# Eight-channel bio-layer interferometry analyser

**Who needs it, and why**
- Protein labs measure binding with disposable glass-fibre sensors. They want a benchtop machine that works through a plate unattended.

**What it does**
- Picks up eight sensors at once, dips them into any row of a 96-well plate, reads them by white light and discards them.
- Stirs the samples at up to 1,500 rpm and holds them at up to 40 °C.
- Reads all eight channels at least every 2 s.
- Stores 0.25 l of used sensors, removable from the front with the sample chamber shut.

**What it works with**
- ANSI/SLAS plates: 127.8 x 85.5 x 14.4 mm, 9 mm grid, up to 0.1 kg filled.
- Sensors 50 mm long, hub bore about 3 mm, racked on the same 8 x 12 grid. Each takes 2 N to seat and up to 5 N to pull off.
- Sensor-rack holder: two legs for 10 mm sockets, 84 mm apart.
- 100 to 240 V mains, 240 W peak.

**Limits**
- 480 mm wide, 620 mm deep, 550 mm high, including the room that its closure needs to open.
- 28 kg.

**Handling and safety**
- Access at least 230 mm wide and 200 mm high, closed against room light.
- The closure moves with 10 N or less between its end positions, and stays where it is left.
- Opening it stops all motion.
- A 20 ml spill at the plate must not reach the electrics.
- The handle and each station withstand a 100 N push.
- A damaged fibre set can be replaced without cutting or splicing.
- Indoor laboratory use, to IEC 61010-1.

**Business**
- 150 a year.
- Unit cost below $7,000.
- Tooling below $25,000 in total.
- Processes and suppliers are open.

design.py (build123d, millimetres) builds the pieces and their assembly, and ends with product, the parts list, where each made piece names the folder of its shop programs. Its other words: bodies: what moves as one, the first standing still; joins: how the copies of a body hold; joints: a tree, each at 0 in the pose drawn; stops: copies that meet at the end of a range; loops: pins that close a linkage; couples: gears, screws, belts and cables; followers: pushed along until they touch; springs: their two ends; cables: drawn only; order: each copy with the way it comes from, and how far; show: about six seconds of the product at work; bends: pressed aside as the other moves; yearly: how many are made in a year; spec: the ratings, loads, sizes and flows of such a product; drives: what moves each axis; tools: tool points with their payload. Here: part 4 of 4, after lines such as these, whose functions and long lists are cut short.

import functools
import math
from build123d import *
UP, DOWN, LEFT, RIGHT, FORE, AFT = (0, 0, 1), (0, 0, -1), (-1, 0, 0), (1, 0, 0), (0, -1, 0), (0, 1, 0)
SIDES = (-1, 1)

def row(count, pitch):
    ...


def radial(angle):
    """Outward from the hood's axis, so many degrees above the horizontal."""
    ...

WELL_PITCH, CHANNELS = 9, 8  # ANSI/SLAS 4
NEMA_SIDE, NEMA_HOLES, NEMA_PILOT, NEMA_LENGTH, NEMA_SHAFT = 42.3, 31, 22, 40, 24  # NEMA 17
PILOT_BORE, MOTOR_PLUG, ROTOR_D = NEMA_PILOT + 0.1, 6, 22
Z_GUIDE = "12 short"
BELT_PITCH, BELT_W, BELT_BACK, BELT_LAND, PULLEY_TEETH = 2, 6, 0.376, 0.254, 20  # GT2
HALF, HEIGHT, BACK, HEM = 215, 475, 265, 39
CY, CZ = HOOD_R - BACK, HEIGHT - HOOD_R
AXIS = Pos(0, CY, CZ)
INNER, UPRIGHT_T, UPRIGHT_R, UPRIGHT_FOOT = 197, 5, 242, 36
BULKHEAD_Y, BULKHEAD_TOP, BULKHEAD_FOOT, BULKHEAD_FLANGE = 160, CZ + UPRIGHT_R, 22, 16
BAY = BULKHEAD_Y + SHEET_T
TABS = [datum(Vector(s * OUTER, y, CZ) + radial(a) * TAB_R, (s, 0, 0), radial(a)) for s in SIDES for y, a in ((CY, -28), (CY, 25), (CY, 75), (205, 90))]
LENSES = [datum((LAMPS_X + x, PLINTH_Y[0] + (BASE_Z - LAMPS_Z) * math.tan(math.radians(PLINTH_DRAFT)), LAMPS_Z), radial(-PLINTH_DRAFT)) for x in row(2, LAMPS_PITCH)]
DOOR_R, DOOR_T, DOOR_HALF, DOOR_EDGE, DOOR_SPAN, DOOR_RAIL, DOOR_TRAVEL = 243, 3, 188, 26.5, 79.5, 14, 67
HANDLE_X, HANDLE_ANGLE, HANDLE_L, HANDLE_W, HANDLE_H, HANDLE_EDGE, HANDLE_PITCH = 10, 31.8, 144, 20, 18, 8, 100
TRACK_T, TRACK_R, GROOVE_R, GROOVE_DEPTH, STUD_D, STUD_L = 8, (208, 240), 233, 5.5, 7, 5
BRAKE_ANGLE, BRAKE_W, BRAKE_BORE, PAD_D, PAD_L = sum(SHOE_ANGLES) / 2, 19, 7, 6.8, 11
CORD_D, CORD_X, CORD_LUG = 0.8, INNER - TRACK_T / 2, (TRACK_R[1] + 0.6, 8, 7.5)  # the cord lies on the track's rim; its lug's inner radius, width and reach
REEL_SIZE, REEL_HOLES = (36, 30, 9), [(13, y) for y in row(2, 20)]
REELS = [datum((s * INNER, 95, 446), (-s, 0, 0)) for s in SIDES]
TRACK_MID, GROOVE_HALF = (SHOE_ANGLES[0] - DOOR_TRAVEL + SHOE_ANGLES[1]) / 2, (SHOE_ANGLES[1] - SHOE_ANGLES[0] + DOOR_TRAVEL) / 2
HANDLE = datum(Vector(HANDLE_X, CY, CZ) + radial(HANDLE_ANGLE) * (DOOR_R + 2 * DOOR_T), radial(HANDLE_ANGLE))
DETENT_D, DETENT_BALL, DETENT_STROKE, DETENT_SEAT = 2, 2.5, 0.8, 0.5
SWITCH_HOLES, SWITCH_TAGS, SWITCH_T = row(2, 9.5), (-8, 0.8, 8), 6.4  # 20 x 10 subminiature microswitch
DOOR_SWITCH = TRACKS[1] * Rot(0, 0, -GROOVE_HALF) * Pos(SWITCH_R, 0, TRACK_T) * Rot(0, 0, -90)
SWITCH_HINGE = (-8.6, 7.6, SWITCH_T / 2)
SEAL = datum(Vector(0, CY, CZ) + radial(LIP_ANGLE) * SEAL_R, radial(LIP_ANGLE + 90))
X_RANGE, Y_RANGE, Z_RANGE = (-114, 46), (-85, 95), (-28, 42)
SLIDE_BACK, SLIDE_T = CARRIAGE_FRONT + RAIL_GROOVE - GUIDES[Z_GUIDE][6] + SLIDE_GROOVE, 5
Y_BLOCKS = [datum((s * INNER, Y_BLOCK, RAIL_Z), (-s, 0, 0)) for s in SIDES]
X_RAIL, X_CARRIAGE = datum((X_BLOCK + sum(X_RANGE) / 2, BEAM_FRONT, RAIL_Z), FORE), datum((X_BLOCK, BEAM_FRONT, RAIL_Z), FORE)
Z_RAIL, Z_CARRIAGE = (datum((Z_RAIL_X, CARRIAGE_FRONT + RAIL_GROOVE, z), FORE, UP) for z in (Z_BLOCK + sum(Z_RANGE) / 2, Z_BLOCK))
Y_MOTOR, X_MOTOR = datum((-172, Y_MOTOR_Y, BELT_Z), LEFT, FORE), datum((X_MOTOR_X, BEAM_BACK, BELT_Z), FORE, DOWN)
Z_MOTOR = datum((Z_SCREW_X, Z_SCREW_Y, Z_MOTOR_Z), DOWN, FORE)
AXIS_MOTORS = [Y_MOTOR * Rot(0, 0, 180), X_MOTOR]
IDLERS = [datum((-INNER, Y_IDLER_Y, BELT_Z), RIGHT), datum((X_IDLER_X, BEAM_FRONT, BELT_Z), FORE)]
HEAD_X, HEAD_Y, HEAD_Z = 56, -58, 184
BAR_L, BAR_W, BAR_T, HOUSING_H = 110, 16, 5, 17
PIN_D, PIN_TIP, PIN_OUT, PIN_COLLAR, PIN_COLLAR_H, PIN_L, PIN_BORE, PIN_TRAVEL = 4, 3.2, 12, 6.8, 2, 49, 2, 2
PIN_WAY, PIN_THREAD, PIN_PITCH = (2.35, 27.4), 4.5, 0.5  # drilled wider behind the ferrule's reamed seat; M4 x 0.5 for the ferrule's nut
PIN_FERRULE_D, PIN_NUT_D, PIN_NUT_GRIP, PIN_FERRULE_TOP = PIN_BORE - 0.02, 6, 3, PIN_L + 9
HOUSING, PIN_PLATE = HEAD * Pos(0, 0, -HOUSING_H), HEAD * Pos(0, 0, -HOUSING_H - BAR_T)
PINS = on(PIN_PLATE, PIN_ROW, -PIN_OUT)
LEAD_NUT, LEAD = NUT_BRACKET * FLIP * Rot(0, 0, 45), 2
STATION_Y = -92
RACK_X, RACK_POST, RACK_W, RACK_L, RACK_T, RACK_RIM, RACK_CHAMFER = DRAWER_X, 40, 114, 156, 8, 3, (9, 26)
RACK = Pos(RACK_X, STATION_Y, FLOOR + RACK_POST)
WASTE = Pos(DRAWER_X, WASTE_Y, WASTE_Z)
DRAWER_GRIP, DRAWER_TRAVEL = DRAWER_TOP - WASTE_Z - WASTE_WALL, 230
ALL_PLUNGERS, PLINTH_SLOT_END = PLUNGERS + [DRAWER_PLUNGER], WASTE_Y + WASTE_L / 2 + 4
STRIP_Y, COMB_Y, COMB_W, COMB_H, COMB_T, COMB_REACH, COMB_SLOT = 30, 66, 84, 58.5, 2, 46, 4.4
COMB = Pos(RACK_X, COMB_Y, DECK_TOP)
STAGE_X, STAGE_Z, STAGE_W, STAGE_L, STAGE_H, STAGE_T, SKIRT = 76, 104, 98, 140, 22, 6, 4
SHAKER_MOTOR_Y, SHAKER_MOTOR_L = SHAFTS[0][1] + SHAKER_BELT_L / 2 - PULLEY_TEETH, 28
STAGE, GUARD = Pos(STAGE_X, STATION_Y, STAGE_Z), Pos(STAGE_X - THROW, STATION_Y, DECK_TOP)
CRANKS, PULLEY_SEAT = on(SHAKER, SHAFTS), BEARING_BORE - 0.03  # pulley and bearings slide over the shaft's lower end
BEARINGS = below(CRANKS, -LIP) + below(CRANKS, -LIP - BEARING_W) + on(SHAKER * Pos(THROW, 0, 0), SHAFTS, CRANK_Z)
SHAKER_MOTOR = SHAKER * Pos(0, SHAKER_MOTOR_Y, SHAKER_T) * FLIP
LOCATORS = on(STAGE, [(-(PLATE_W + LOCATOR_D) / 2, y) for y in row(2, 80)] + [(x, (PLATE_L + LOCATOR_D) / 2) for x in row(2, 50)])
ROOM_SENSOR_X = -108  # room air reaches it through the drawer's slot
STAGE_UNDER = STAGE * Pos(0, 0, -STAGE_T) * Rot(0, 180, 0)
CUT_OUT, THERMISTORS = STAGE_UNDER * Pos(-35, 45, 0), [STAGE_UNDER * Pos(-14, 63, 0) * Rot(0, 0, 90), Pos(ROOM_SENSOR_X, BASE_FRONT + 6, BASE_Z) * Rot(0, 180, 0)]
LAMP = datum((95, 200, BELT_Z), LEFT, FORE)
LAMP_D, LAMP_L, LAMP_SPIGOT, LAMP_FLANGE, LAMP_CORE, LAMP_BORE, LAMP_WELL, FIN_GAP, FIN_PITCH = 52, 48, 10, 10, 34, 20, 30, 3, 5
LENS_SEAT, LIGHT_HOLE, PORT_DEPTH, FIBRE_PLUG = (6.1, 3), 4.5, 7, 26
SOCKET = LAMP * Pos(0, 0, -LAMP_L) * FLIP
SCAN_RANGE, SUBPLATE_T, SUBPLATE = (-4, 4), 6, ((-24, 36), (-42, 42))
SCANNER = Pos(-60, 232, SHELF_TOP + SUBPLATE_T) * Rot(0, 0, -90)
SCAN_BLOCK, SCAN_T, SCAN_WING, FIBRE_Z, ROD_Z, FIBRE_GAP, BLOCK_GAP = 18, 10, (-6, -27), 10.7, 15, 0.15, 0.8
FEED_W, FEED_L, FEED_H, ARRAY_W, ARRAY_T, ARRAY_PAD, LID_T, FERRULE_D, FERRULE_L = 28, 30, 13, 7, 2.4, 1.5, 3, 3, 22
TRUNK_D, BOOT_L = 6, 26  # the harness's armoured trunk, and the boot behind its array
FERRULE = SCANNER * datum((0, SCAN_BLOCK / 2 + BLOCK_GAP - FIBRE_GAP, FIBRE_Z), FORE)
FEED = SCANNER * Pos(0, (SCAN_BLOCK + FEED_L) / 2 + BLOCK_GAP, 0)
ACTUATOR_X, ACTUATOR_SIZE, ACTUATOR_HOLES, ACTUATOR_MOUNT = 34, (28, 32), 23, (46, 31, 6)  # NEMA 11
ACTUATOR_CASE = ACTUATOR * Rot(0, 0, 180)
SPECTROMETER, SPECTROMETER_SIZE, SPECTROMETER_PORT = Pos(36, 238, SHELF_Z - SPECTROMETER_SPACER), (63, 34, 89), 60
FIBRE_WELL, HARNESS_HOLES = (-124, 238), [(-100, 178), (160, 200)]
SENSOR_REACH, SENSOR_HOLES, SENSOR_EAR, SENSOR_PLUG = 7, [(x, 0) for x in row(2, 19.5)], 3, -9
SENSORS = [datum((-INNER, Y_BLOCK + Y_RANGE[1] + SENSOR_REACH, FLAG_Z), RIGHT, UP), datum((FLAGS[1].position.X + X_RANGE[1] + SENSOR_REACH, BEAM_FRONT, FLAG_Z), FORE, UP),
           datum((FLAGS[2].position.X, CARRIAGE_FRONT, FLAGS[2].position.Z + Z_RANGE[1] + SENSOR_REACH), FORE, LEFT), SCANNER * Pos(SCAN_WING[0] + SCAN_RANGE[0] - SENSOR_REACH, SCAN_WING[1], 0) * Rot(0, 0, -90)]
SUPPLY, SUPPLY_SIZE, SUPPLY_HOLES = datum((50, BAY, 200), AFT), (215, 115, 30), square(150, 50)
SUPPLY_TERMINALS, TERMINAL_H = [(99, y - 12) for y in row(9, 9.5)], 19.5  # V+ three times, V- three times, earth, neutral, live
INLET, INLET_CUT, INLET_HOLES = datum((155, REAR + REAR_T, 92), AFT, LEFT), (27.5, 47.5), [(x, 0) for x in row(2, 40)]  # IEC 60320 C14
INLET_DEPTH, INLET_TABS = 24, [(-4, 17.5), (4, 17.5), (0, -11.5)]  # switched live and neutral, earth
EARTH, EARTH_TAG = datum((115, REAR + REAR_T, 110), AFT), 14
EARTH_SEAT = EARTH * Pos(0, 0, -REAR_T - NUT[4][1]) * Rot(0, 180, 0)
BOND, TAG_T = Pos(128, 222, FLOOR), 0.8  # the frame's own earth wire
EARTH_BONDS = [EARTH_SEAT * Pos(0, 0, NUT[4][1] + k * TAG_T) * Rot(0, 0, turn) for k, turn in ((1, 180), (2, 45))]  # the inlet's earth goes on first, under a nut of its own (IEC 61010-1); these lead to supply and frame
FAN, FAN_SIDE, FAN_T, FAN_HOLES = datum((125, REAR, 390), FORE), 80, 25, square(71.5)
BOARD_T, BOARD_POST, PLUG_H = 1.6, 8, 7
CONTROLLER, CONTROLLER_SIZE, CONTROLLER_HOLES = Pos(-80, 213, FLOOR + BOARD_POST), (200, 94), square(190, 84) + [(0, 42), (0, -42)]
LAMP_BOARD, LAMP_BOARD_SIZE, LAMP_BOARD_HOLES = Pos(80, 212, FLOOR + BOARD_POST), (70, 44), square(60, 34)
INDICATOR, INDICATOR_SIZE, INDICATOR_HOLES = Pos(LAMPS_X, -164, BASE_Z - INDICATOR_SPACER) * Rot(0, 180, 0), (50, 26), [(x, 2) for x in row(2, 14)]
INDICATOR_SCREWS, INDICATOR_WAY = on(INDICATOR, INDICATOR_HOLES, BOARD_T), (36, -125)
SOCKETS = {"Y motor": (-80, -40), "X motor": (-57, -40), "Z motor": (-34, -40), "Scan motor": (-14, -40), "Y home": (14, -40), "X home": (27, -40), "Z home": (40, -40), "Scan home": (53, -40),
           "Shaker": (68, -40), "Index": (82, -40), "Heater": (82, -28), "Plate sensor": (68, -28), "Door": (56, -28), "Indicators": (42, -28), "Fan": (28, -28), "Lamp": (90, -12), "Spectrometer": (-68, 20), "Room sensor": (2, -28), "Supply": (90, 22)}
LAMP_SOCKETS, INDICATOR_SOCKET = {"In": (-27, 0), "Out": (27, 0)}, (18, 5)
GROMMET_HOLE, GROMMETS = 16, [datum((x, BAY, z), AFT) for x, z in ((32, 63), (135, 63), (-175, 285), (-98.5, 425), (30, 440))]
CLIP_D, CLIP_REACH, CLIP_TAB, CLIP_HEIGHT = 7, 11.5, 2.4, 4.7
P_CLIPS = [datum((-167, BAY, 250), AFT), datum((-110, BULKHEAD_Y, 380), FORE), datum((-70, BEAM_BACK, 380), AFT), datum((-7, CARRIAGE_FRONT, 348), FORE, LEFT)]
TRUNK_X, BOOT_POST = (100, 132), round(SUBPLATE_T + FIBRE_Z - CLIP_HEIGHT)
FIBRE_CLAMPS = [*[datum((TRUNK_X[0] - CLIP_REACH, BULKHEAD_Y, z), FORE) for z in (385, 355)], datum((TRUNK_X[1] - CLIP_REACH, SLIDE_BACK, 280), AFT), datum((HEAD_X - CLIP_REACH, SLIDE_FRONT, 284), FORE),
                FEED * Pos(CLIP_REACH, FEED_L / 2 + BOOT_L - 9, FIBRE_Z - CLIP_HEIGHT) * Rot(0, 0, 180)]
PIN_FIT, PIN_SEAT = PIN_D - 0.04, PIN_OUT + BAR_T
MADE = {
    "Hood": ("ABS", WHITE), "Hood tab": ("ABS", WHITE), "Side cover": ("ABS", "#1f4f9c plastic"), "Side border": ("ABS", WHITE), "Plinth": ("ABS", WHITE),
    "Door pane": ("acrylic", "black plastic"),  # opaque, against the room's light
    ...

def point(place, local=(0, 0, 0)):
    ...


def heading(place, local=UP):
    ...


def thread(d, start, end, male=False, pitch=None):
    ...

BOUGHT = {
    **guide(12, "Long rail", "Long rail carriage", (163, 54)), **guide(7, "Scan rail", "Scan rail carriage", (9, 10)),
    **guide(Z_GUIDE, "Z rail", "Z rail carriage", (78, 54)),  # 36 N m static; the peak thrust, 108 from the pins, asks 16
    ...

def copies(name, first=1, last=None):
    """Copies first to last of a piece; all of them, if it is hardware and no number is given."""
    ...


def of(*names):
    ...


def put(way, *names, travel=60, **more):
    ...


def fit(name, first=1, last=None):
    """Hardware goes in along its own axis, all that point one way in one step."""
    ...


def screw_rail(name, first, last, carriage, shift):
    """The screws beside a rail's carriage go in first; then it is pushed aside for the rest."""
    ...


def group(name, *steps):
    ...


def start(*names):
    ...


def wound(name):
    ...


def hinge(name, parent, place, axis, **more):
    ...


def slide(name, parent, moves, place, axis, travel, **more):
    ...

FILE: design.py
def crank(k):
    return [f"Eccentric shaft-{k}", COUNTERWEIGHTS[k - 1], f"Set screw-{k + 4}", f"Bearing spacer-{k}", f"Bearing spacer-{k + 3}", f"Circlip-{k}", f"Circlip-{k + 3}", *[f"Inner ring-{k + n}" for n in (0, 3, 6)]]


CARRIAGES = {**{f"Long rail carriage-{k}": (12, place) for k, place in enumerate(Y_BLOCKS + [X_CARRIAGE], 1)}, "Z rail carriage-1": (Z_GUIDE, Z_CARRIAGE)}
CHANNEL, COUNTERWEIGHTS = range(1, CHANNELS + 1), of("Front counterweight", "Rear counterweight-1", "Rear counterweight-2")
LOCATOR_COPIES = copies("Plate locator", 1, len(LOCATORS))
BODIES = {
    "frame": [],
    "bridge": of("Left bridge end", "Right bridge end", "Bridge beam", "Bridge end screw", "Beam screw", "X rail screw", "Long rail-3", "Axis motor-2", "X motor screw", "Idler sleeve-2", "Idler washer-2", "X idler screw", "Idler nut-2",
                 "X belt", "Belt tab-1", "Belt clamp-1", "Home flag-1", "Home sensor-2", "P-clip-3", "P-clip screw-1") + copies("Long rail carriage", 1, 2) + copies("Clamp screw", 1, 2) + copies("Bumper", 5, 6) + copies("Bumper screw", 5, 6) + copies("Sensor screw", 3, 4),
    "carriage": of("Carriage plate", "Long rail carriage-3", "Carriage screw", "Z rail", "Z rail screw", "Z motor bracket", "Z bracket screw", "Z motor", "Z motor screw", "Belt tab-2", "Belt clamp-2", "Home flag-2", "Home sensor-3",
                   "P-clip-4", "P-clip screw-2", "Carriage dowel") + copies("Clamp screw", 3, 4) + copies("Bumper", 7, 8) + copies("Bumper screw", 7, 8) + copies("Sensor screw", 5, 6),
    "head": of("Slide plate", "Z rail carriage", "Slide screw", "Nut bracket", "Nut bracket screw", "Lead nut", "Lead nut screw", "Head block", "Head screw", "Head dowel", "Guide dowel", "Spring housing", "Pin plate", "Pin plate screw",
               "Head cover", "Head cover post", "Head cover screw", "Z home flag") + copies("Fibre clamp", 3, 4) + copies("P-clip screw", 3, 4) + copies("Pin spring", 1, CHANNELS),
    "y motor": of("Axis motor shaft-1", "Pulley-1", "Set screw-1"), "x motor": of("Axis motor shaft-2", "Pulley-2", "Set screw-2"), "z motor": of("Lead screw"), "y idler": of("Idler-1"), "x idler": of("Idler-2"),
    "shaker motor": of("Shaker motor shaft", "Pulley-3", "Set screw-3"), "shaker": crank(1) + of("Pulley-4", "Set screw-4"), "left crank": crank(2), "right crank": crank(3) + of("Index magnet"),
    "platform": of("Platform", "Heated stage", "Stage spacer", "Stage screw", "Heater", "Insulator", "Thermal cut-out-1", "Thermistor-1", "Side clip", "Front clip", "Plate clip screw")
    + LOCATOR_COPIES + copies("Outer ring", 7, 9) + copies("Bearing ring", 1, 2),
    "scanner": of("Scanning block", "Scan rail carriage", "Scan block screw", "Actuator rod", "Output ferrule", "Ferrule screw", "Home flag-3"),
    "door": of("Door pane", "Door rail", "Handle", "Handle screw", "Shoe screw") + copies("Door shoe", 1, 4) + [copy for name in ("Brake block", "Brake pad", "Brake spring") for copy in copies(name, 1, 2)],
    "drawer": of("Waste tray", "Drawer front", "Drawer screw", "Drawer nut"),
    "switch lever": of("Switch lever"), **{f"ball {k}": [f"Plunger ball-{k}"] for k in (1, 2, 3)}, **{f"pin {k}": [f"Pickup pin-{k}", f"Pin ferrule-{k}"] for k in CHANNEL}}

JOINS = [  # the shaker's screws, all set screws and the plungers also take threadlocker
    *[[tab, "Hood-1", "glue"] for tab in copies("Hood tab", 1, len(TABS))], *[[f"Side border-{k}", f"Side cover-{k}", "glue"] for k in (1, 2)], ["Door rail-1", "Door pane-1", "glue"],
    ["Sill-1", "Deck-1", "glue"], ["Light seal-1", "Deck-1", "glue"], ["Spill guard-1", "Deck-1", "glue"], *[[f"Door buffer-{k}", f"Door track-{(k + 1) // 2}", "press"] for k in range(1, 5)],
    *[[f"Light pipe-{k}", "Plinth-1", "press"] for k in (1, 2)],  # barbed ribs hold them
    *[[grommet, "Bulkhead-1", "snap"] for grommet in copies("Grommet", 1, len(GROMMETS))], ["Top seal-1", "Bulkhead-1", "glue"], ["Heat shield-1", "Spectrometer-1", "glue"],
    *[[piece, f"Side cover-{k}", "glue"] for k in (1, 2) for piece in [f"Side seal-{k}", *copies("Cover spacer", 2 * k - 1, 2 * k)]],
    ["Terminal cover-1", "Power supply-1", "clamp"], ["Inlet boot-1", "Mains inlet-1", "press"],
    *[[pin, "Carriage plate-1", "press"] for pin in of("Carriage dowel")], *[[pin, "Switch plate-1", "press"] for pin in of("Switch dowel")],
    *[[f"Frame dowel-{k}", "Base plate-1" if k < 3 else "Optics shelf-1", "press"] for k in range(1, 5)], *[[pin, "Slide plate-1", "press"] for pin in of("Head dowel", "Z home flag")],
    *[[f"Home flag-{k}", plate, "press"] for k, plate in enumerate(of("Left bridge end", "Carriage plate", "Scanning block"), 1)],
    *[[pin, "Head block-1", "press"] for pin in of("Guide dowel")], *[[pin, "Heated stage-1", "press"] for pin in LOCATOR_COPIES], *[[pin, "Rack stage-1", "press"] for pin in of("Rack pin")],
    *[[f"Outer ring-{k}", "Shaker base-1" if k < 7 else "Platform-1", "press"] for k in range(1, 8)], *[[f"Outer ring-{k + 7}", f"Bearing ring-{k}", "press"] for k in (1, 2)],
    *[[f"Inner ring-{k + 1}", f"Eccentric shaft-{k % 3 + 1}", "press"] for k in range(9)],  # a thumb's push fit, located by shoulder and circlip
    *[[f"Circlip-{k + 1}", f"Eccentric shaft-{k % 3 + 1}", "snap"] for k in range(6)], ["Index magnet-1", "Eccentric shaft-3", "glue"],
    *[[piece, "Heated stage-1", "glue"] for piece in of("Heater", "Thermal cut-out-1", "Thermistor-1")],  # silicone in the skirt's notch relieves their leads
    ["Insulator-1", "Heater-1", "glue"], ["Thermistor-2", "Base plate-1", "glue"],
    ["Bulb-1", "Bulb holder-1", "press"],  # spring contacts grip its pins, and it pulls out by hand
    ["Lens-1", "Lamp housing-1", "glue"], ["Array pad-1", "Fibre array-1", "glue"]]

JOINTS = [
    slide("y", "frame", "bridge", Y_BLOCKS[0], AFT, Y_RANGE), slide("x", "bridge", "carriage", X_CARRIAGE, RIGHT, X_RANGE), slide("z", "carriage", "head", Z_CARRIAGE, UP, Z_RANGE, holds_by=["Lead nut-1", "Lead screw-1"]),
    hinge("y motor", "frame", Y_MOTOR, RIGHT), hinge("y idler", "frame", IDLERS[0], RIGHT), hinge("x motor", "bridge", X_MOTOR, FORE), hinge("x idler", "bridge", IDLERS[1], FORE), hinge("z motor", "carriage", Z_MOTOR, UP),
    hinge("shaker", "frame", CRANKS[0], UP), hinge("shaker motor", "frame", SHAKER_MOTOR, UP), hinge("platform", "shaker", BEARINGS[6], UP), hinge("left crank", "frame", CRANKS[1], UP), hinge("right crank", "frame", CRANKS[2], UP),
    slide("scan", "frame", "scanner", SCANNER, FORE, SCAN_RANGE), hinge("door", "frame", AXIS, RIGHT, range=[0, DOOR_TRAVEL], holds_by=["Brake pad-1", "Door track-1"]),
    slide("drawer", "frame", "drawer", WASTE, FORE, (0, DRAWER_TRAVEL), comes_out=True),
    hinge("switch lever", "frame", DOOR_SWITCH * Pos(SWITCH_HINGE), heading(DOOR_SWITCH, DOWN), range=[0, 10.5]),
    *[slide(f"ball {k}", "frame", f"ball {k}", place, heading(place, DOWN), (0, DETENT_STROKE)) for k, place in enumerate(ALL_PLUNGERS, 1)],
    *[slide(f"pin {k}", "head", f"pin {k}", place, UP, (0, PIN_TRAVEL)) for k, place in enumerate(PINS, 1)]]
BELT_RATIO = 360 / (PULLEY_TEETH * BELT_PITCH)  # degrees a millimetre
COUPLES = [
    {"follows": "y motor", "drive": "y", "ratio": BELT_RATIO, "between": ["Pulley-1", "Belt clamp-1"], "belt": "Y belt-1"}, {"follows": "y idler", "drive": "y motor", "ratio": 1, "between": ["Idler-1", "Pulley-1"], "belt": "Y belt-1"},
    {"follows": "x motor", "drive": "x", "ratio": BELT_RATIO, "between": ["Pulley-2", "Belt clamp-2"], "belt": "X belt-1"}, {"follows": "x idler", "drive": "x motor", "ratio": 1, "between": ["Idler-2", "Pulley-2"], "belt": "X belt-1"},
    {"follows": "z motor", "drive": "z", "ratio": -360 / LEAD, "between": ["Lead screw-1", "Lead nut-1"], "unit": True},
    {"follows": "shaker motor", "drive": "shaker", "ratio": 1, "between": ["Pulley-3", "Pulley-4"], "belt": "Shaker belt-1"}]
DRIVES = [
    {"joint": "y", "by": ["Axis motor-1", "Axis motor shaft-1"], "rated": 26, "peak": 35, "speed": 150}, {"joint": "x", "by": ["Axis motor-2", "Axis motor shaft-2"], "rated": 26, "peak": 35, "speed": 150},
    {"joint": "z", "by": ["Z motor-1", "Lead screw-1"], "rated": 100, "peak": 150, "speed": 20}, {"joint": "shaker", "by": ["Shaker motor-1", "Shaker motor shaft-1"], "rated": 0.05, "peak": 0.12, "speed": 9000},
    {"joint": "scan", "by": ["Scan actuator-1", "Actuator rod-1"], "rated": 10, "peak": 25, "speed": 20}]

ORDER = sum([
    start("Base plate"), fit("Frame dowel", 1, 2), fit("Shaker mount"), fit("Deck post"), fit("Rack post"), fit("Board post"), put(UP, "Controller board", "Lamp board"), fit("Board screw"), put(UP, "Earth tag-2"), fit("Bond screw"),
    put(DOWN, "Indicator spacer", "Thermistor-2"), put(DOWN, "Indicator board"), fit("Indicator screw"),
    put(DOWN, *copies("Drawer runner", 1, 2)), fit("Runner screw"), put(UP, "Waste chute"), fit("Chute screw"),
    group("drawer", start("Waste tray"), put(UP, "Drawer front"), fit("Drawer screw"), fit("Drawer nut")), put(FORE, "@drawer", travel=DRAWER_TRAVEL), put(UP, "Plunger-3", "Plunger ball-3"),
    group("shaker drive", start("Shaker base"), *[put(UP, f"Inner ring-{k}", f"Outer ring-{k}") for k in range(1, 7)], put(UP, *copies("Eccentric shaft", 1, 3)), put(DOWN, *copies("Bearing spacer", 1, 3)), put(LEFT, *copies("Circlip", 1, 3), travel=10),
          put(UP, *COUNTERWEIGHTS), fit("Set screw", 5, 7), put(UP, "Shaker motor", "Shaker motor shaft"), put(DOWN, *copies("Motor washer", 1, 4)), fit("Shaker motor screw"), put(DOWN, "Pulley-3", "Pulley-4"), fit("Set screw", 3, 4),
          wound("Shaker belt"), fit("Encoder post")),
    put(UP, "@shaker drive"), fit("Mount screw"),
    group("shaker platform", start("Platform"), put(DOWN, *copies("Bearing ring", 1, 2)), *[put(DOWN, f"Inner ring-{k}", f"Outer ring-{k}") for k in (7, 8, 9)], fit("Stage spacer")),
    # The platform is pressed on by its inner rings while an anvil backs the three shafts through the base plate's opening; magnet and encoder follow through it
    put(UP, "@shaker platform"), put(UP, *copies("Bearing spacer", 4, 6)), put(LEFT, *copies("Circlip", 4, 6), travel=10),
    put(DOWN, "Index magnet"), put(DOWN, "Index encoder"), fit("Encoder screw"),
    group("bulkhead", start("Bulkhead"), put(AFT, *copies("Grommet", 1, len(GROMMETS))), put(UP, "Top seal")), put(UP, "@bulkhead"), fit("Bulkhead screw", 1, 3),
    group("deck", start("Deck"), put(UP, "Sill", "Spill guard"), put(heading(SEAL), "Light seal")), put(UP, "@deck", travel=440), fit("Deck screw"), put(UP, "Comb"), fit("Comb screw"),
    put(AFT, "P-clip-1"), put(FORE, "P-clip-2", *copies("Fibre clamp", 1, 2)), fit("Bulkhead clip screw"), fit("P-clip nut"),
    group("stage", start("Heated stage"), put(DOWN, "Heater", "Thermal cut-out-1", "Thermistor-1"), put(DOWN, "Insulator"), put(UP, *LOCATOR_COPIES), put(RIGHT, "Side clip"), put(FORE, "Front clip"), fit("Plate clip screw")),
    put(UP, "@stage"), fit("Stage screw"), group("rack", start("Rack stage"), fit("Rack pin")), put(UP, "@rack"), fit("Rack screw"), put(AFT, "Power supply"), fit("Supply screw"), put(AFT, "Terminal cover"),
    group("scanning head", start("Scanning block"), fit("Home flag", 3)),
    group("fibre switch", start("Switch plate"), fit("Switch dowel"), put(UP, "Scan rail", "Scan rail carriage"), fit("Scan rail screw"), put(UP, "Home sensor-4"), fit("Sensor screw", 7, 8), put(UP, "@scanning head"), fit("Scan block screw"),
          put(UP, "Actuator mount"), fit("Actuator mount screw"), put(FORE, "Scan actuator", "Actuator rod"), fit("Actuator screw"), put(UP, "Feed block")),
    group("lamp", start("Lamp housing"), put(RIGHT, "Lens"), group("bulb", start("Bulb holder"), put(LEFT, "Bulb")), put(RIGHT, "@bulb"), fit("Holder screw")),
    group("shelf", start("Optics shelf"), fit("Frame dowel", 3, 4), fit("Boot post"), put(DOWN, "Spectrometer spacer"), put(DOWN, "Spectrometer"), fit("Spectrometer screw"), put(FORE, "Heat shield"),
          put(UP, "Angle bracket-1", "Angle bracket-2"), fit("Bracket screw"),
          put(RIGHT, "@lamp", travel=20), fit("Lamp screw"), put(RIGHT, "Axis motor-1", "Axis motor shaft-1", travel=30), fit("Y motor screw"), put(LEFT, "Pulley-1"), fit("Set screw", 1, 1),
          put(UP, "@fibre switch"), fit("Switch plate screw")),
    group("left side", start("Left upright"), put(RIGHT, "Long rail-1", "Long rail carriage-1"), screw_rail("Y rail screw", 1, 10, "Long rail carriage-1", (0, -60, 0)), put(RIGHT, "Bumper-1", "Bumper-2", "Home sensor-1", "Idler washer-1"), fit("Bumper screw", 1, 2), fit("Sensor screw", 1, 2),
          put(RIGHT, "Idler-1", "Idler sleeve-1"), fit("Y idler screw"), fit("Idler nut", 1, 1), put(RIGHT, "Spring reel-1"), fit("Reel screw", 1, 2)),
    group("right side", start("Right upright"), put(LEFT, "Long rail-2", "Long rail carriage-2"), screw_rail("Y rail screw", 11, 20, "Long rail carriage-2", (0, -60, 0)), put(LEFT, "Bumper-3", "Bumper-4"), fit("Bumper screw", 3, 4),
          put(LEFT, "Spring reel-2"), fit("Reel screw", 3, 4)),
    put(LEFT, "@left side"), fit("Frame screw", 1, 4), put(RIGHT, "@shelf", path=[[6, 0, 0], [0, 120, 0]]), fit("Frame screw", 9, 10), fit("Bulkhead screw", 4, 6), put(RIGHT, "Crossbar"), fit("Frame screw", 13, 13),
    put(RIGHT, "@right side"), fit("Frame screw", 5, 8), fit("Frame screw", 11, 12), fit("Frame screw", 14),
    group("left end", start("Left bridge end"), fit("Home flag", 1, 1)), put(RIGHT, "@left end", travel=20), put(LEFT, "Right bridge end", travel=20), fit("Bridge end screw"),
    put(UP, "Belt tab-1"), wound("Y belt"), put(UP, "Belt clamp-1", path=[[0, 0, 2], [20, 0, 0], [0, 0, 120]]), fit("Clamp screw", 1, 2),
    group("bridge", start("Bridge beam"), put(FORE, "Long rail-3", "Long rail carriage-3"), screw_rail("X rail screw", 1, 10, "Long rail carriage-3", (-60, 0, 0)), put(FORE, "Bumper-5", "Bumper-6", "Home sensor-2", "Idler washer-2"), fit("Bumper screw", 5, 6), fit("Sensor screw", 3, 4),
          put(FORE, "Idler-2", "Idler sleeve-2"), fit("X idler screw"), fit("Idler nut", 2), put(AFT, "Axis motor-2", "Axis motor shaft-2"), fit("X motor screw"), put(FORE, "Pulley-2"), fit("Set screw", 2),
          put(AFT, "P-clip-3"), fit("P-clip screw", 1, 1)),
    put(UP, "@bridge", travel=200), fit("Beam screw"),
    group("slide", start("Slide plate"), fit("Head dowel"), fit("Z home flag"), fit("Head cover post"), put(AFT, "Fibre clamp-3"), put(FORE, "Fibre clamp-4", "Nut bracket"), fit("P-clip screw", 3, 4), fit("Nut bracket screw")),
    group("block", start("Head block"), fit("Guide dowel")),
    group("pickup", start("Pin plate"), put(UP, *copies("Pickup pin", 1, CHANNELS)), put(UP, *copies("Pin spring", 1, CHANNELS)), put(UP, "Spring housing"), put(UP, "@block"), fit("Pin plate screw")),
    group("carriage", start("Carriage plate"), fit("Home flag", 2), fit("Carriage dowel"), put(FORE, "Z rail", "Z rail carriage"), screw_rail("Z rail screw", 1, 5, "Z rail carriage-1", (0, 0, 40)), put(FORE, "Bumper-7", "Bumper-8", "Home sensor-3", "P-clip-4", "Z motor bracket"),
          fit("Bumper screw", 7, 8), fit("Sensor screw", 5, 6), fit("P-clip screw", 2), fit("Z bracket screw"), put(FORE, "@slide"), fit("Slide screw"),
          put(UP, "Z motor", "Lead screw", travel=160), put(DOWN, "Lead nut"), fit("Lead nut screw"), fit("Z motor screw"), put(FORE, "@pickup"), fit("Head screw")),
    put(FORE, "@carriage", travel=220), fit("Carriage screw"), put(UP, "Belt tab-2"), wound("X belt"), put(UP, "Belt clamp-2", path=[[0, 0, 2], [0, -20, 0], [0, 0, 120]]), fit("Clamp screw", 3, 4),
    # The harness goes in finished and tested, and comes out whole: all its ends pass the grommet and are held by screws
    put(LEFT, "Fibre plug", travel=20), put(UP, "Fibre array"), put(UP, "Array pad"), put(UP, "Feed lid"), fit("Feed screw"), put(RIGHT, "Fibre clamp-5", travel=20), fit("P-clip screw", 5),
    put(LEFT, "Output ferrule", travel=25), fit("Ferrule screw"), put(UP, *copies("Pin ferrule", 1, CHANNELS), travel=PIN_L + 2), put(FORE, "Head cover"), fit("Head cover screw"),
    group("door", start("Door pane"), put(LEFT, "Door shoe-1", "Door shoe-2", "Brake block-1"), put(RIGHT, "Door shoe-3", "Door shoe-4", "Brake block-2"), fit("Shoe screw"),
          *[put(way, f"{name}-{k}") for k, way in ((1, LEFT), (2, RIGHT)) for name in ("Brake spring", "Brake pad")], put(radial(HANDLE_ANGLE), "Door rail"), put(radial(HANDLE_ANGLE), "Handle"), fit("Handle screw"),
          *[step for k, way, inward in ((1, LEFT, RIGHT), (2, RIGHT, LEFT)) for step in (group(f"track {k}", start(f"Door track-{k}"), put(inward, *copies("Door buffer", 2 * k - 1, 2 * k))), put(way, f"@track {k}"))],
          put(LEFT, "Door switch", "Switch lever"), fit("Door switch screw")),
    put(radial(TRACK_MID), "@door", travel=330), fit("Track screw"), put(LEFT, "Plunger-1", "Plunger ball-1"), put(RIGHT, "Plunger-2", "Plunger ball-2"),
    group("plinth", start("Plinth"), put(heading(LENSES[0]), "Light pipe-1", "Light pipe-2"), put(UP, "Foot spacer")), put(DOWN, "@plinth"), put(DOWN, *copies("Foot", 1, 4)), fit("Foot screw"),
    group("rear", start("Rear panel"), put(AFT, "Mains inlet"), fit("Inlet screw"), fit("Inlet nut"), put(FORE, "Inlet boot"), fit("Earth screw"), fit("Earth nut", 1, 1), put(FORE, "Earth tag-1"), fit("Earth nut", 2),
          put(FORE, "Earth tag-3"), put(FORE, "Earth tag-4"), fit("Earth nut", 3), put(FORE, "Fan"), fit("Fan screw"), fit("Fan nut")),
    put(AFT, "@rear"), fit("Panel screw"),
    group("hood", start("Hood"), put(RIGHT, *copies("Hood tab", 1, 4)), put(LEFT, *copies("Hood tab", 5, 8))), put(radial(30), "@hood", travel=620),
    *[step for k, way, inward in ((1, LEFT, RIGHT), (2, RIGHT, LEFT))
      for step in (group(f"side {k}", start(f"Side cover-{k}"), put(way, f"Side border-{k}"), put(inward, f"Side seal-{k}", *copies("Cover spacer", 2 * k - 1, 2 * k))), put(way, f"@side {k}"))], fit("Cover screw")], [])


def cable(d, colour, *legs):
    """Each leg is a body and the corners of the run on it; between two legs the cable hangs free."""
    through = []
    for body, *corners in legs:
        corners = [Vector(c) for c in corners]
        ways = [(b - a).normalized() for a, b in zip(corners, corners[1:])]
        stations = [(corners[0], ways[0])]
        for corner, before, after in zip(corners[1:], ways, ways[1:]):
            lead = 3.4 * d * math.tan(math.radians(before.get_angle(after) / 2))
            stations += [(corner - before * lead, before), (corner + after * lead, after)]
        through += [[body, [round(v, 1) for v in at], [round(v, 3) for v in way]] for at, way in stations + [(corners[-1], ways[-1])]]
    return {"d": d, "finish": f"{colour} rubber", "through": through}


def plug(name, height, pin=0):
    """From one of the controller's sockets straight up to a height."""
    x, y, z = point(CONTROLLER, (*SOCKETS[name], BOARD_T + PLUG_H))
    return (x + pin, y, z), (x + pin, y, height)


def plug_in(place, local, way, lead):
    """The last two corners of a run that enters a piece against way."""
    return point(place, Vector(local) + Vector(way) * lead), point(place, local)


def stepper_plug(place, lead, side=NEMA_SIDE, length=NEMA_LENGTH):
    return plug_in(place, (0, -side / 2 - MOTOR_PLUG, 4.5 - length), FORE, lead)


def sensor_plug(k, lead):
    return plug_in(SENSORS[k], (0, SENSOR_PLUG, 3.5), FORE, lead)


def terminal(k, lead):
    return plug_in(SUPPLY, (*SUPPLY_TERMINALS[k], TERMINAL_H), UP, lead)


def held(clip, way, side=0, lift=0, reach=5):
    """Through a clip, from one face to the other."""
    return [point(clip, (CLIP_REACH + side, s * way * reach, CLIP_HEIGHT + lift)) for s in SIDES]


def floor_run(name, height, grommet, dx, dz, pin=0):
    """From a socket along the rear bay and through a grommet to under the deck."""
    x, z = GROMMETS[grommet].position.X + dx, GROMMETS[grommet].position.Z + dz
    start, top = plug(name, height, pin)
    return start, top, (x, BAY + 18, height), (x, BAY + 18, z), (x, BULKHEAD_Y - 30, z)


def to_bridge(name, height, side, lift):
    """Up through the shelf, through the bulkhead's grommet and its clip, and in a hanging loop to the bridge's clip."""
    top, under = held(P_CLIPS[1], -1, side, lift)
    x, y, z, out = top[0], HARNESS_HOLES[0][1] + 3 * lift, GROMMETS[3].position.Z + 1.5 * lift, top[1] - 12
    return ["frame", *plug(name, height), (x, y, height + 30), (x, y, z), (x, out, z), (x, out, 404), (x, top[1], 390), under], ["bridge", *held(P_CLIPS[2], -1, side, lift)]


def to_carriage(name, height, side, lift):
    """On from the bridge's clip in an arch over the beam, and down into the carriage's clip."""
    frame, bridge = to_bridge(name, height, side, lift)
    (x, y, _), (u, v, _) = bridge[-1], held(P_CLIPS[3], 1, -side, lift)[0]
    return frame, bridge + [(x, y, 410)], ["carriage", (u, v, 405)]


def on_rim(side, angle):
    """A short run of a door cord along its track's rim."""
    return [Vector(side * CORD_X, CY, CZ) + radial(angle + k) * (TRACK_R[1] + CORD_D) for k in row(2, 1)]


X_MOTOR_RUN, X_HOME_RUN = to_bridge("X motor", 85, 1.5, 1), to_bridge("X home", 80, 1.2, -1.6)
Z_MOTOR_RUN, Z_HOME_RUN = to_carriage("Z motor", 95, -1.5, 1), to_carriage("Z home", 90, -1.2, -1.6)
LAMP_IN, LAMP_OUT = (point(LAMP_BOARD, (*LAMP_SOCKETS[name], BOARD_T + PLUG_H)) for name in ("In", "Out"))
INLET_EARTH, SUPPLY_EARTH, FRAME_EARTH = (point(tag, (0, EARTH_TAG, TAG_T / 2)) for tag in (EARTH_SEAT, *EARTH_BONDS))
JUNCTION, LOOP_START, LOOP_END, FAN_OUT = (held(clamp, -1) for clamp in FIBRE_CLAMPS[:4])
FIBRE_WAY = {s: [point(GROMMETS[4], (2 * s, 0, z)) for z in (4, -6)] for s in SIDES}
# Rails
#   Mains 100-240 V, 2.4 A: C14 inlet with fuse and two-pole switch -> supply, in sleeved cores that are held at both ends, by the boot and the terminal cover, 25 from any low-voltage wire.
#   Earth: inlet -> stud on the rear panel -> supply and base plate; a link earths the supply's minus, and with it the ports' shells.
#   24 V, about 5 A: supply -> controller, through its 7.5 A blade fuse and a fuse for each branch: drives 4 A, heater 2.5 A, lamp 1 A, fan and door 0.5 A, logic 1 A.
#   From it, 5 V 1.5 A (buck on the controller) and 12 V 0.85 A (lamp board).
#   24 V for all five drives: through relay K1 and the soft-start switch Q2. The door switch feeds both, so an open door cuts them twice; the controller reads K1's contact back.
# Loads
#   Y, X, Z steppers, 1 A a phase: drivers A1 to A3, four-core cables. Scan actuator, 0.67 A: driver A4, four-core cable.
#   Shaker motor, 0.8 A: the drives' rail through a 1.5 A fuse, speed line (pulled down) and tacho, four-core cable. Index encoder: 5 V, three-core cable.
#   Heater, 1.7 A: Q1, two wires with the cut-out in series. Plate and room thermistors: analogue inputs, two-core cables.
#   Four home sensors: 5 V, three-core cables. Door switch: two wires. Fan, 0.08 A: 24 V, two-core cable.
#   Lamp, 0.85 A: lamp board, two wires. Indicators: two outputs, three-core cable.
#   Spectrometer: 5 V, trigger, and USB straight from the rear port, five-core screened cable. The computer commands the controller by RS-232.
# Plugs
#   Door, heater, fan, lamp, both thermistors, and the lamp board's two: two rows of four poles, a different one blocked in each, and that pin left out of its socket, whose shroud takes the plug one way round only.
#   Supply: a larger two-pole plug. All other leads: one row of three to five poles.
CABLES = [
    *[cable(3, colour, ["frame", *plug_in(INLET, (*INLET_TABS[k], -INLET_DEPTH - 8), DOWN, lead)[::-1], *terminal(n, 232 - lead - BAY - TERMINAL_H)]) for colour, k, n, lead in (("brown", 0, 8, 26), ("blue", 1, 7, 20))],
    cable(2.5, "green", ["frame", *plug_in(INLET, (*INLET_TABS[2], -INLET_DEPTH - 8), DOWN, 18)[::-1], (125, 214, 76), (115, INLET_EARTH[1], 76), INLET_EARTH]),
    cable(2.5, "green", ["frame", SUPPLY_EARTH, (*SUPPLY_EARTH[:2], 160), *terminal(6, 45)]),
    cable(2, "green", ["frame", *terminal(6, 14)[::-1], *terminal(4, 14)]),
    cable(2.5, "green", ["frame", FRAME_EARTH, point(EARTH_BONDS[1], (0, EARTH_TAG + 8, TAG_T / 2)), (128, 253.6, 48), point(BOND, (0, EARTH_TAG, TAG_T))]),
    *[cable(3, colour, ["frame", *plug("Supply", 120, pin), (85 + pin, 212 + pin, 150), *terminal(n, 31 + pin)]) for colour, pin, n in (("red", -2.5, 2), ("black", 2.5, 3))],
    cable(3, "black", ["frame", *plug("Y motor", 85), (-112, 184, 120), (-112, 184, 412), *stepper_plug(AXIS_MOTORS[0], 17)]),
    cable(3, "black", ["frame", *plug("Scan motor", 85), (-88, 173, 120), (-88, 173, 378), *stepper_plug(ACTUATOR_CASE, 18, *ACTUATOR_SIZE)]),
    cable(2, "grey", ["frame", *plug("Scan home", 105), (-90, 184, 130), (-90, 184, 350), *plug_in(SENSORS[3], (0, SENSOR_PLUG + 3, 7), UP, 18)]),
    cable(2, "grey", ["frame", *plug("Y home", 75), (-155.5, 178, 100), (-155.5, 166.2, 200), (-155.5, 166.2, 266), (-175, 178, 285), (-175, 150, 285), *sensor_plug(0, 13)]),
    cable(3, "black", X_MOTOR_RUN[0], X_MOTOR_RUN[1][:2] + [(-57, 2.7, 404), (60, 32.5, 404), *stepper_plug(X_MOTOR, 30)]),
    cable(2, "grey", X_HOME_RUN[0], X_HOME_RUN[1][:2] + [(-57.3, 0.1, 398), (112, 0.1, 398), (112, 0.1, 310), *sensor_plug(1, 10)]),
    cable(3, "black", *Z_MOTOR_RUN[:2], Z_MOTOR_RUN[2] + [(-20, -37.7, 306), (-28, -59, 306), (-28, -59, 328)]),
    cable(2, "grey", *Z_HOME_RUN[:2], Z_HOME_RUN[2] + [(-19.7, -35.1, 314), *sensor_plug(2, 16)]),
    cable(3, "black", ["frame", *floor_run("Shaker", 86, 0, 2, 0), (75, 90, 63), (75, 60, 63), *stepper_plug(SHAKER_MOTOR, 10.5, length=SHAKER_MOTOR_L)]),
    cable(2, "grey", ["frame", *floor_run("Indicators", 92, 0, -2, 2), (24, 100, 56), (24, -95, 56), (*INDICATOR_WAY, 56), (*INDICATOR_WAY, 28), *plug_in(INDICATOR, (*INDICATOR_SOCKET, 5), AFT, 16)]),
    cable(2, "grey", ["frame", *floor_run("Room sensor", 98, 0, -2, -2), (-115, 130, 56), (-115, -85, 56), (-115, -85, 33), (ROOM_SENSOR_X, -140, 33), point(THERMISTORS[1], (0, 4, 1))]),
    cable(2, "grey", ["frame", *floor_run("Index", 80, 1, 0, -3), (128, 90, 53), (128, -51, 53), (113, -51, 53), (113, -51, 38), (105, -51, 38)]),
    *[cable(1.4, "black", ["frame", *floor_run("Door", 104 + k, 1, 3, k / 2, k), (175 + k, 120, 60), (175 + k, -150, 60), (175 + k, -150, 105), *plug_in(DOOR_SWITCH, (SWITCH_TAGS[k > 0], -9.3, 3.2), FORE, 10)]) for k in SIDES],
    *[cable(1.6, colour, ["frame", *floor_run(name, height, 1, dx, 3, pin), (x, 90, 66), (x, 56, 66), (x, 56, 95), (x, 20, 95)], ["platform", (x, -18, 90), (x, -28, 91), end])
      for colour, name, height, dx, pin, x, end in (("red", "Heater", 110, 0, 1.2, 111, point(CUT_OUT, (0, 10, 2))), ("black", "Heater", 113, -2, -1.2, 106, point(STAGE_UNDER, (-24, 60, 0.4))), ("grey", "Plate sensor", 116, -3.5, 0, 102, point(THERMISTORS[0], (0, 0, 2))))],
    cable(1, "red", ["platform", point(CUT_OUT, (0, -10, 2)), (111, -65, 96), point(STAGE_UNDER, (-26, 27, 0.4))]),
    cable(2.5, "black", ["frame", *plug("Fan", 122), (90, 225, 122), (120, 236, 280), (120, 236, 335), point(FAN, (-5, -FAN_SIDE / 2, FAN_T - 2))]),
    cable(3.5, "black", ["frame", *plug("Lamp", 85), (*LAMP_IN[:2], 85), LAMP_IN]),
    *[cable(1.6, "white", ["frame", (LAMP_OUT[0] + k, *LAMP_OUT[1:]), (LAMP_OUT[0] + k, LAMP_OUT[1], 100), (100 + k, 200, 130), (100 + k, 200, 265), (170, 200 + 2 * k, 295), *plug_in(SOCKET, (2 * k, 0, 6), UP, 21)]) for k in SIDES],
    cable(3.5, "black", ["frame", *plug("Spectrometer", 135), (0, 238, 135), *plug_in(SPECTROMETER, (0, 0, -SPECTROMETER_SIZE[2]), DOWN, 50)]),
    # The door's cords, from the reels over the tracks' rims to the brake blocks
    *[cable(CORD_D, "grey", ["frame", *plug_in(reel, (-REEL_SIZE[0] / 2 - 3, 0, INNER - CORD_X), LEFT, 3)[::-1]], *[["frame", *on_rim(s, a)[::-1]] for a in (103, 90, 75)], ["door", *on_rim(s, BRAKE_ANGLE + 1)[::-1]]) for s, reel in zip(SIDES, REELS)],
    # Fibres: the lamp's and the return leg pass the bulkhead and join in the armoured trunk. Clamped at both ends, 450 of it hang free behind and under the bridge
    # in one loop of radius 48 or more, which touches nothing; it arches over the slide plate and fans out, slack, to the pins.
    cable(3, "#c8641e", ["frame", *plug_in(LAMP, (0, 0, LAMP_SPIGOT + FIBRE_PLUG), UP, 3)[::-1]], ["frame", (10, 205, 405), (10, 205, 408)], ["frame", *FIBRE_WAY[-1]], ["frame", *JUNCTION]),
    cable(3, "#c8641e", ["frame", *plug_in(FEED, (0, FEED_L / 2 + BOOT_L, FIBRE_Z), AFT, 3)[::-1]], ["frame", (45, 225, 385), (45, 224, 390)], ["frame", *FIBRE_WAY[1]], ["frame", *JUNCTION]),
    cable(TRUNK_D, "black", ["frame", JUNCTION[0], (*LOOP_START[1][:2], 270)], ["head", (*LOOP_END[0][:2], 245), LOOP_END[1]], ["head", *[((TRUNK_X[1] + HEAD_X) / 2 - x, SLIDE_BACK - SLIDE_T / 2, 328) for x in SIDES]], ["head", *FAN_OUT]),
    *[cable(0.9, "#c8641e", ["head", *FAN_OUT], [f"pin {k}", *plug_in(place, (0, 0, PIN_FERRULE_TOP), UP, 8)]) for k, place in enumerate(PINS, 1)],
    cable(2, "#c8641e", ["frame", *plug_in(SPECTROMETER, (-SPECTROMETER_SIZE[0] / 2 - 10, 0, -SPECTROMETER_PORT), LEFT, 70)[::-1]], ["frame", (*FIBRE_WELL, 296), (*FIBRE_WELL, 300)], ["scanner", *plug_in(FERRULE, (0, 0, FERRULE_L), UP, 12)])]

MORE = {"Side clip": {"flexible": True}, "Front clip": {"flexible": True}, "Pickup pin": {"threads": [thread(PIN_D, (0, 0, PIN_L - PIN_THREAD), (0, 0, PIN_L), True, PIN_PITCH)]}}
STRIP_FORCE, HAND_FORCE = 40, 100  # newtons
RACK_AT, STAGE_AT, FIRST_ROW = RACK_X - HEAD_X, STAGE_X - HEAD_X, STATION_Y - HEAD_Y + row(12, WELL_PITCH)[0]
product = {
    "name": "Eight-channel bio-layer interferometry analyser", "yearly": 150,
    "pieces": {**{name: {"folder": name.lower().replace(" ", "_"), "material": material, "finish": finish, **MORE.get(name, {})} for name, (material, finish) in MADE.items()}, **BOUGHT},
    "bodies": BODIES, "joins": JOINS, "joints": JOINTS, "couples": COUPLES, "drives": DRIVES,
    "loops": [{"between": [name, "platform"], "at": point(place), "axis": list(UP)} for name, place in zip(("left crank", "right crank"), BEARINGS[7:])],
    "stops": [{"joint": "door", "at": 0, "between": ["Door shoe-2", "Door buffer-1"]}, {"joint": "door", "at": DOOR_TRAVEL, "between": ["Door shoe-1", "Door buffer-2"]},
              {"joint": "drawer", "at": 0, "between": ["Drawer front-1", "Drawer runner-1"]},
              *[{"joint": f"pin {k}", "at": at, "between": [f"Pickup pin-{k}", stop]} for k in CHANNEL for at, stop in ((0, "Pin plate-1"), (PIN_TRAVEL, "Spring housing-1"))]],
    "followers": [{"joint": f"ball {k}", "between": [f"Plunger ball-{k}", seat], "toward": -1} for k, seat in enumerate(("Door shoe-2", "Door shoe-4", "Drawer front-1"), 1)]
    + [{"joint": "switch lever", "between": ["Switch lever-1", "Door shoe-3"], "toward": -1}],
    "bends": [["Light seal-1", "Door pane-1"], ["Light seal-1", "Door rail-1"]],
    "springs": [{"copy": f"Pin spring-{k}", "from": [f"pin {k}", point(place, (0, 0, PIN_SEAT + PIN_COLLAR_H))], "to": ["head", point(place, (0, 0, PIN_SEAT + HOUSING_H))]} for k, place in enumerate(PINS, 1)],
    "tools": [{"on": "Pin plate-1", "at": point(PIN_PLATE, (0, 0, -PIN_OUT)), "payload_kg": 0.01}],
    "cables": CABLES, "order": ORDER,
    "show": [{"move": {"door": DOOR_TRAVEL}, "seconds": 0.8}, {"move": {"z": 25, "x": RACK_AT, "y": FIRST_ROW}, "seconds": 1}, {"move": {"z": -24}, "seconds": 0.6}, {"move": {"z": 25}, "seconds": 0.6},
             {"move": {"x": STAGE_AT}, "seconds": 0.8}, {"move": {"z": -11}, "seconds": 0.5}, {"light": True, "move": {"shaker": 1440, "scan": SCAN_RANGE[1]}, "seconds": 1.2, "steady": True},
             {"move": {"z": 25, "scan": SCAN_RANGE[0]}, "seconds": 0.5}, {"move": {"x": RACK_AT, "y": 50}, "seconds": 0.8}, {"move": {"z": -24}, "seconds": 0.5}, {"move": {"y": STRIP_Y - HEAD_Y}, "seconds": 0.4},
             {"move": {"z": 0}, "seconds": 0.4}, {"move": {"door": 0, "drawer": 120}, "seconds": 0.7}],
    "spec": {"size": [2 * HALF, 2 * BACK, HEIGHT], "grams": 23000, "volts": 230, "watts": 240, "hot": {"Heater-1": 45},
             "loads": [{"on": "Comb-1", "newtons": STRIP_FORCE, "way": list(UP), "at": point(COMB, (0, STRIP_Y - COMB_Y, COMB_H - COMB_T))},
                       {"on": "Handle-1", "newtons": HAND_FORCE, "way": heading(HANDLE, AFT), "at": point(HANDLE, (0, 0, HANDLE_H / 2))},
                       *[{"on": stage, "newtons": HAND_FORCE, "way": list(DOWN), "at": point(place)} for stage, place in (("Rack stage-1", RACK), ("Heated stage-1", STAGE))]]}}
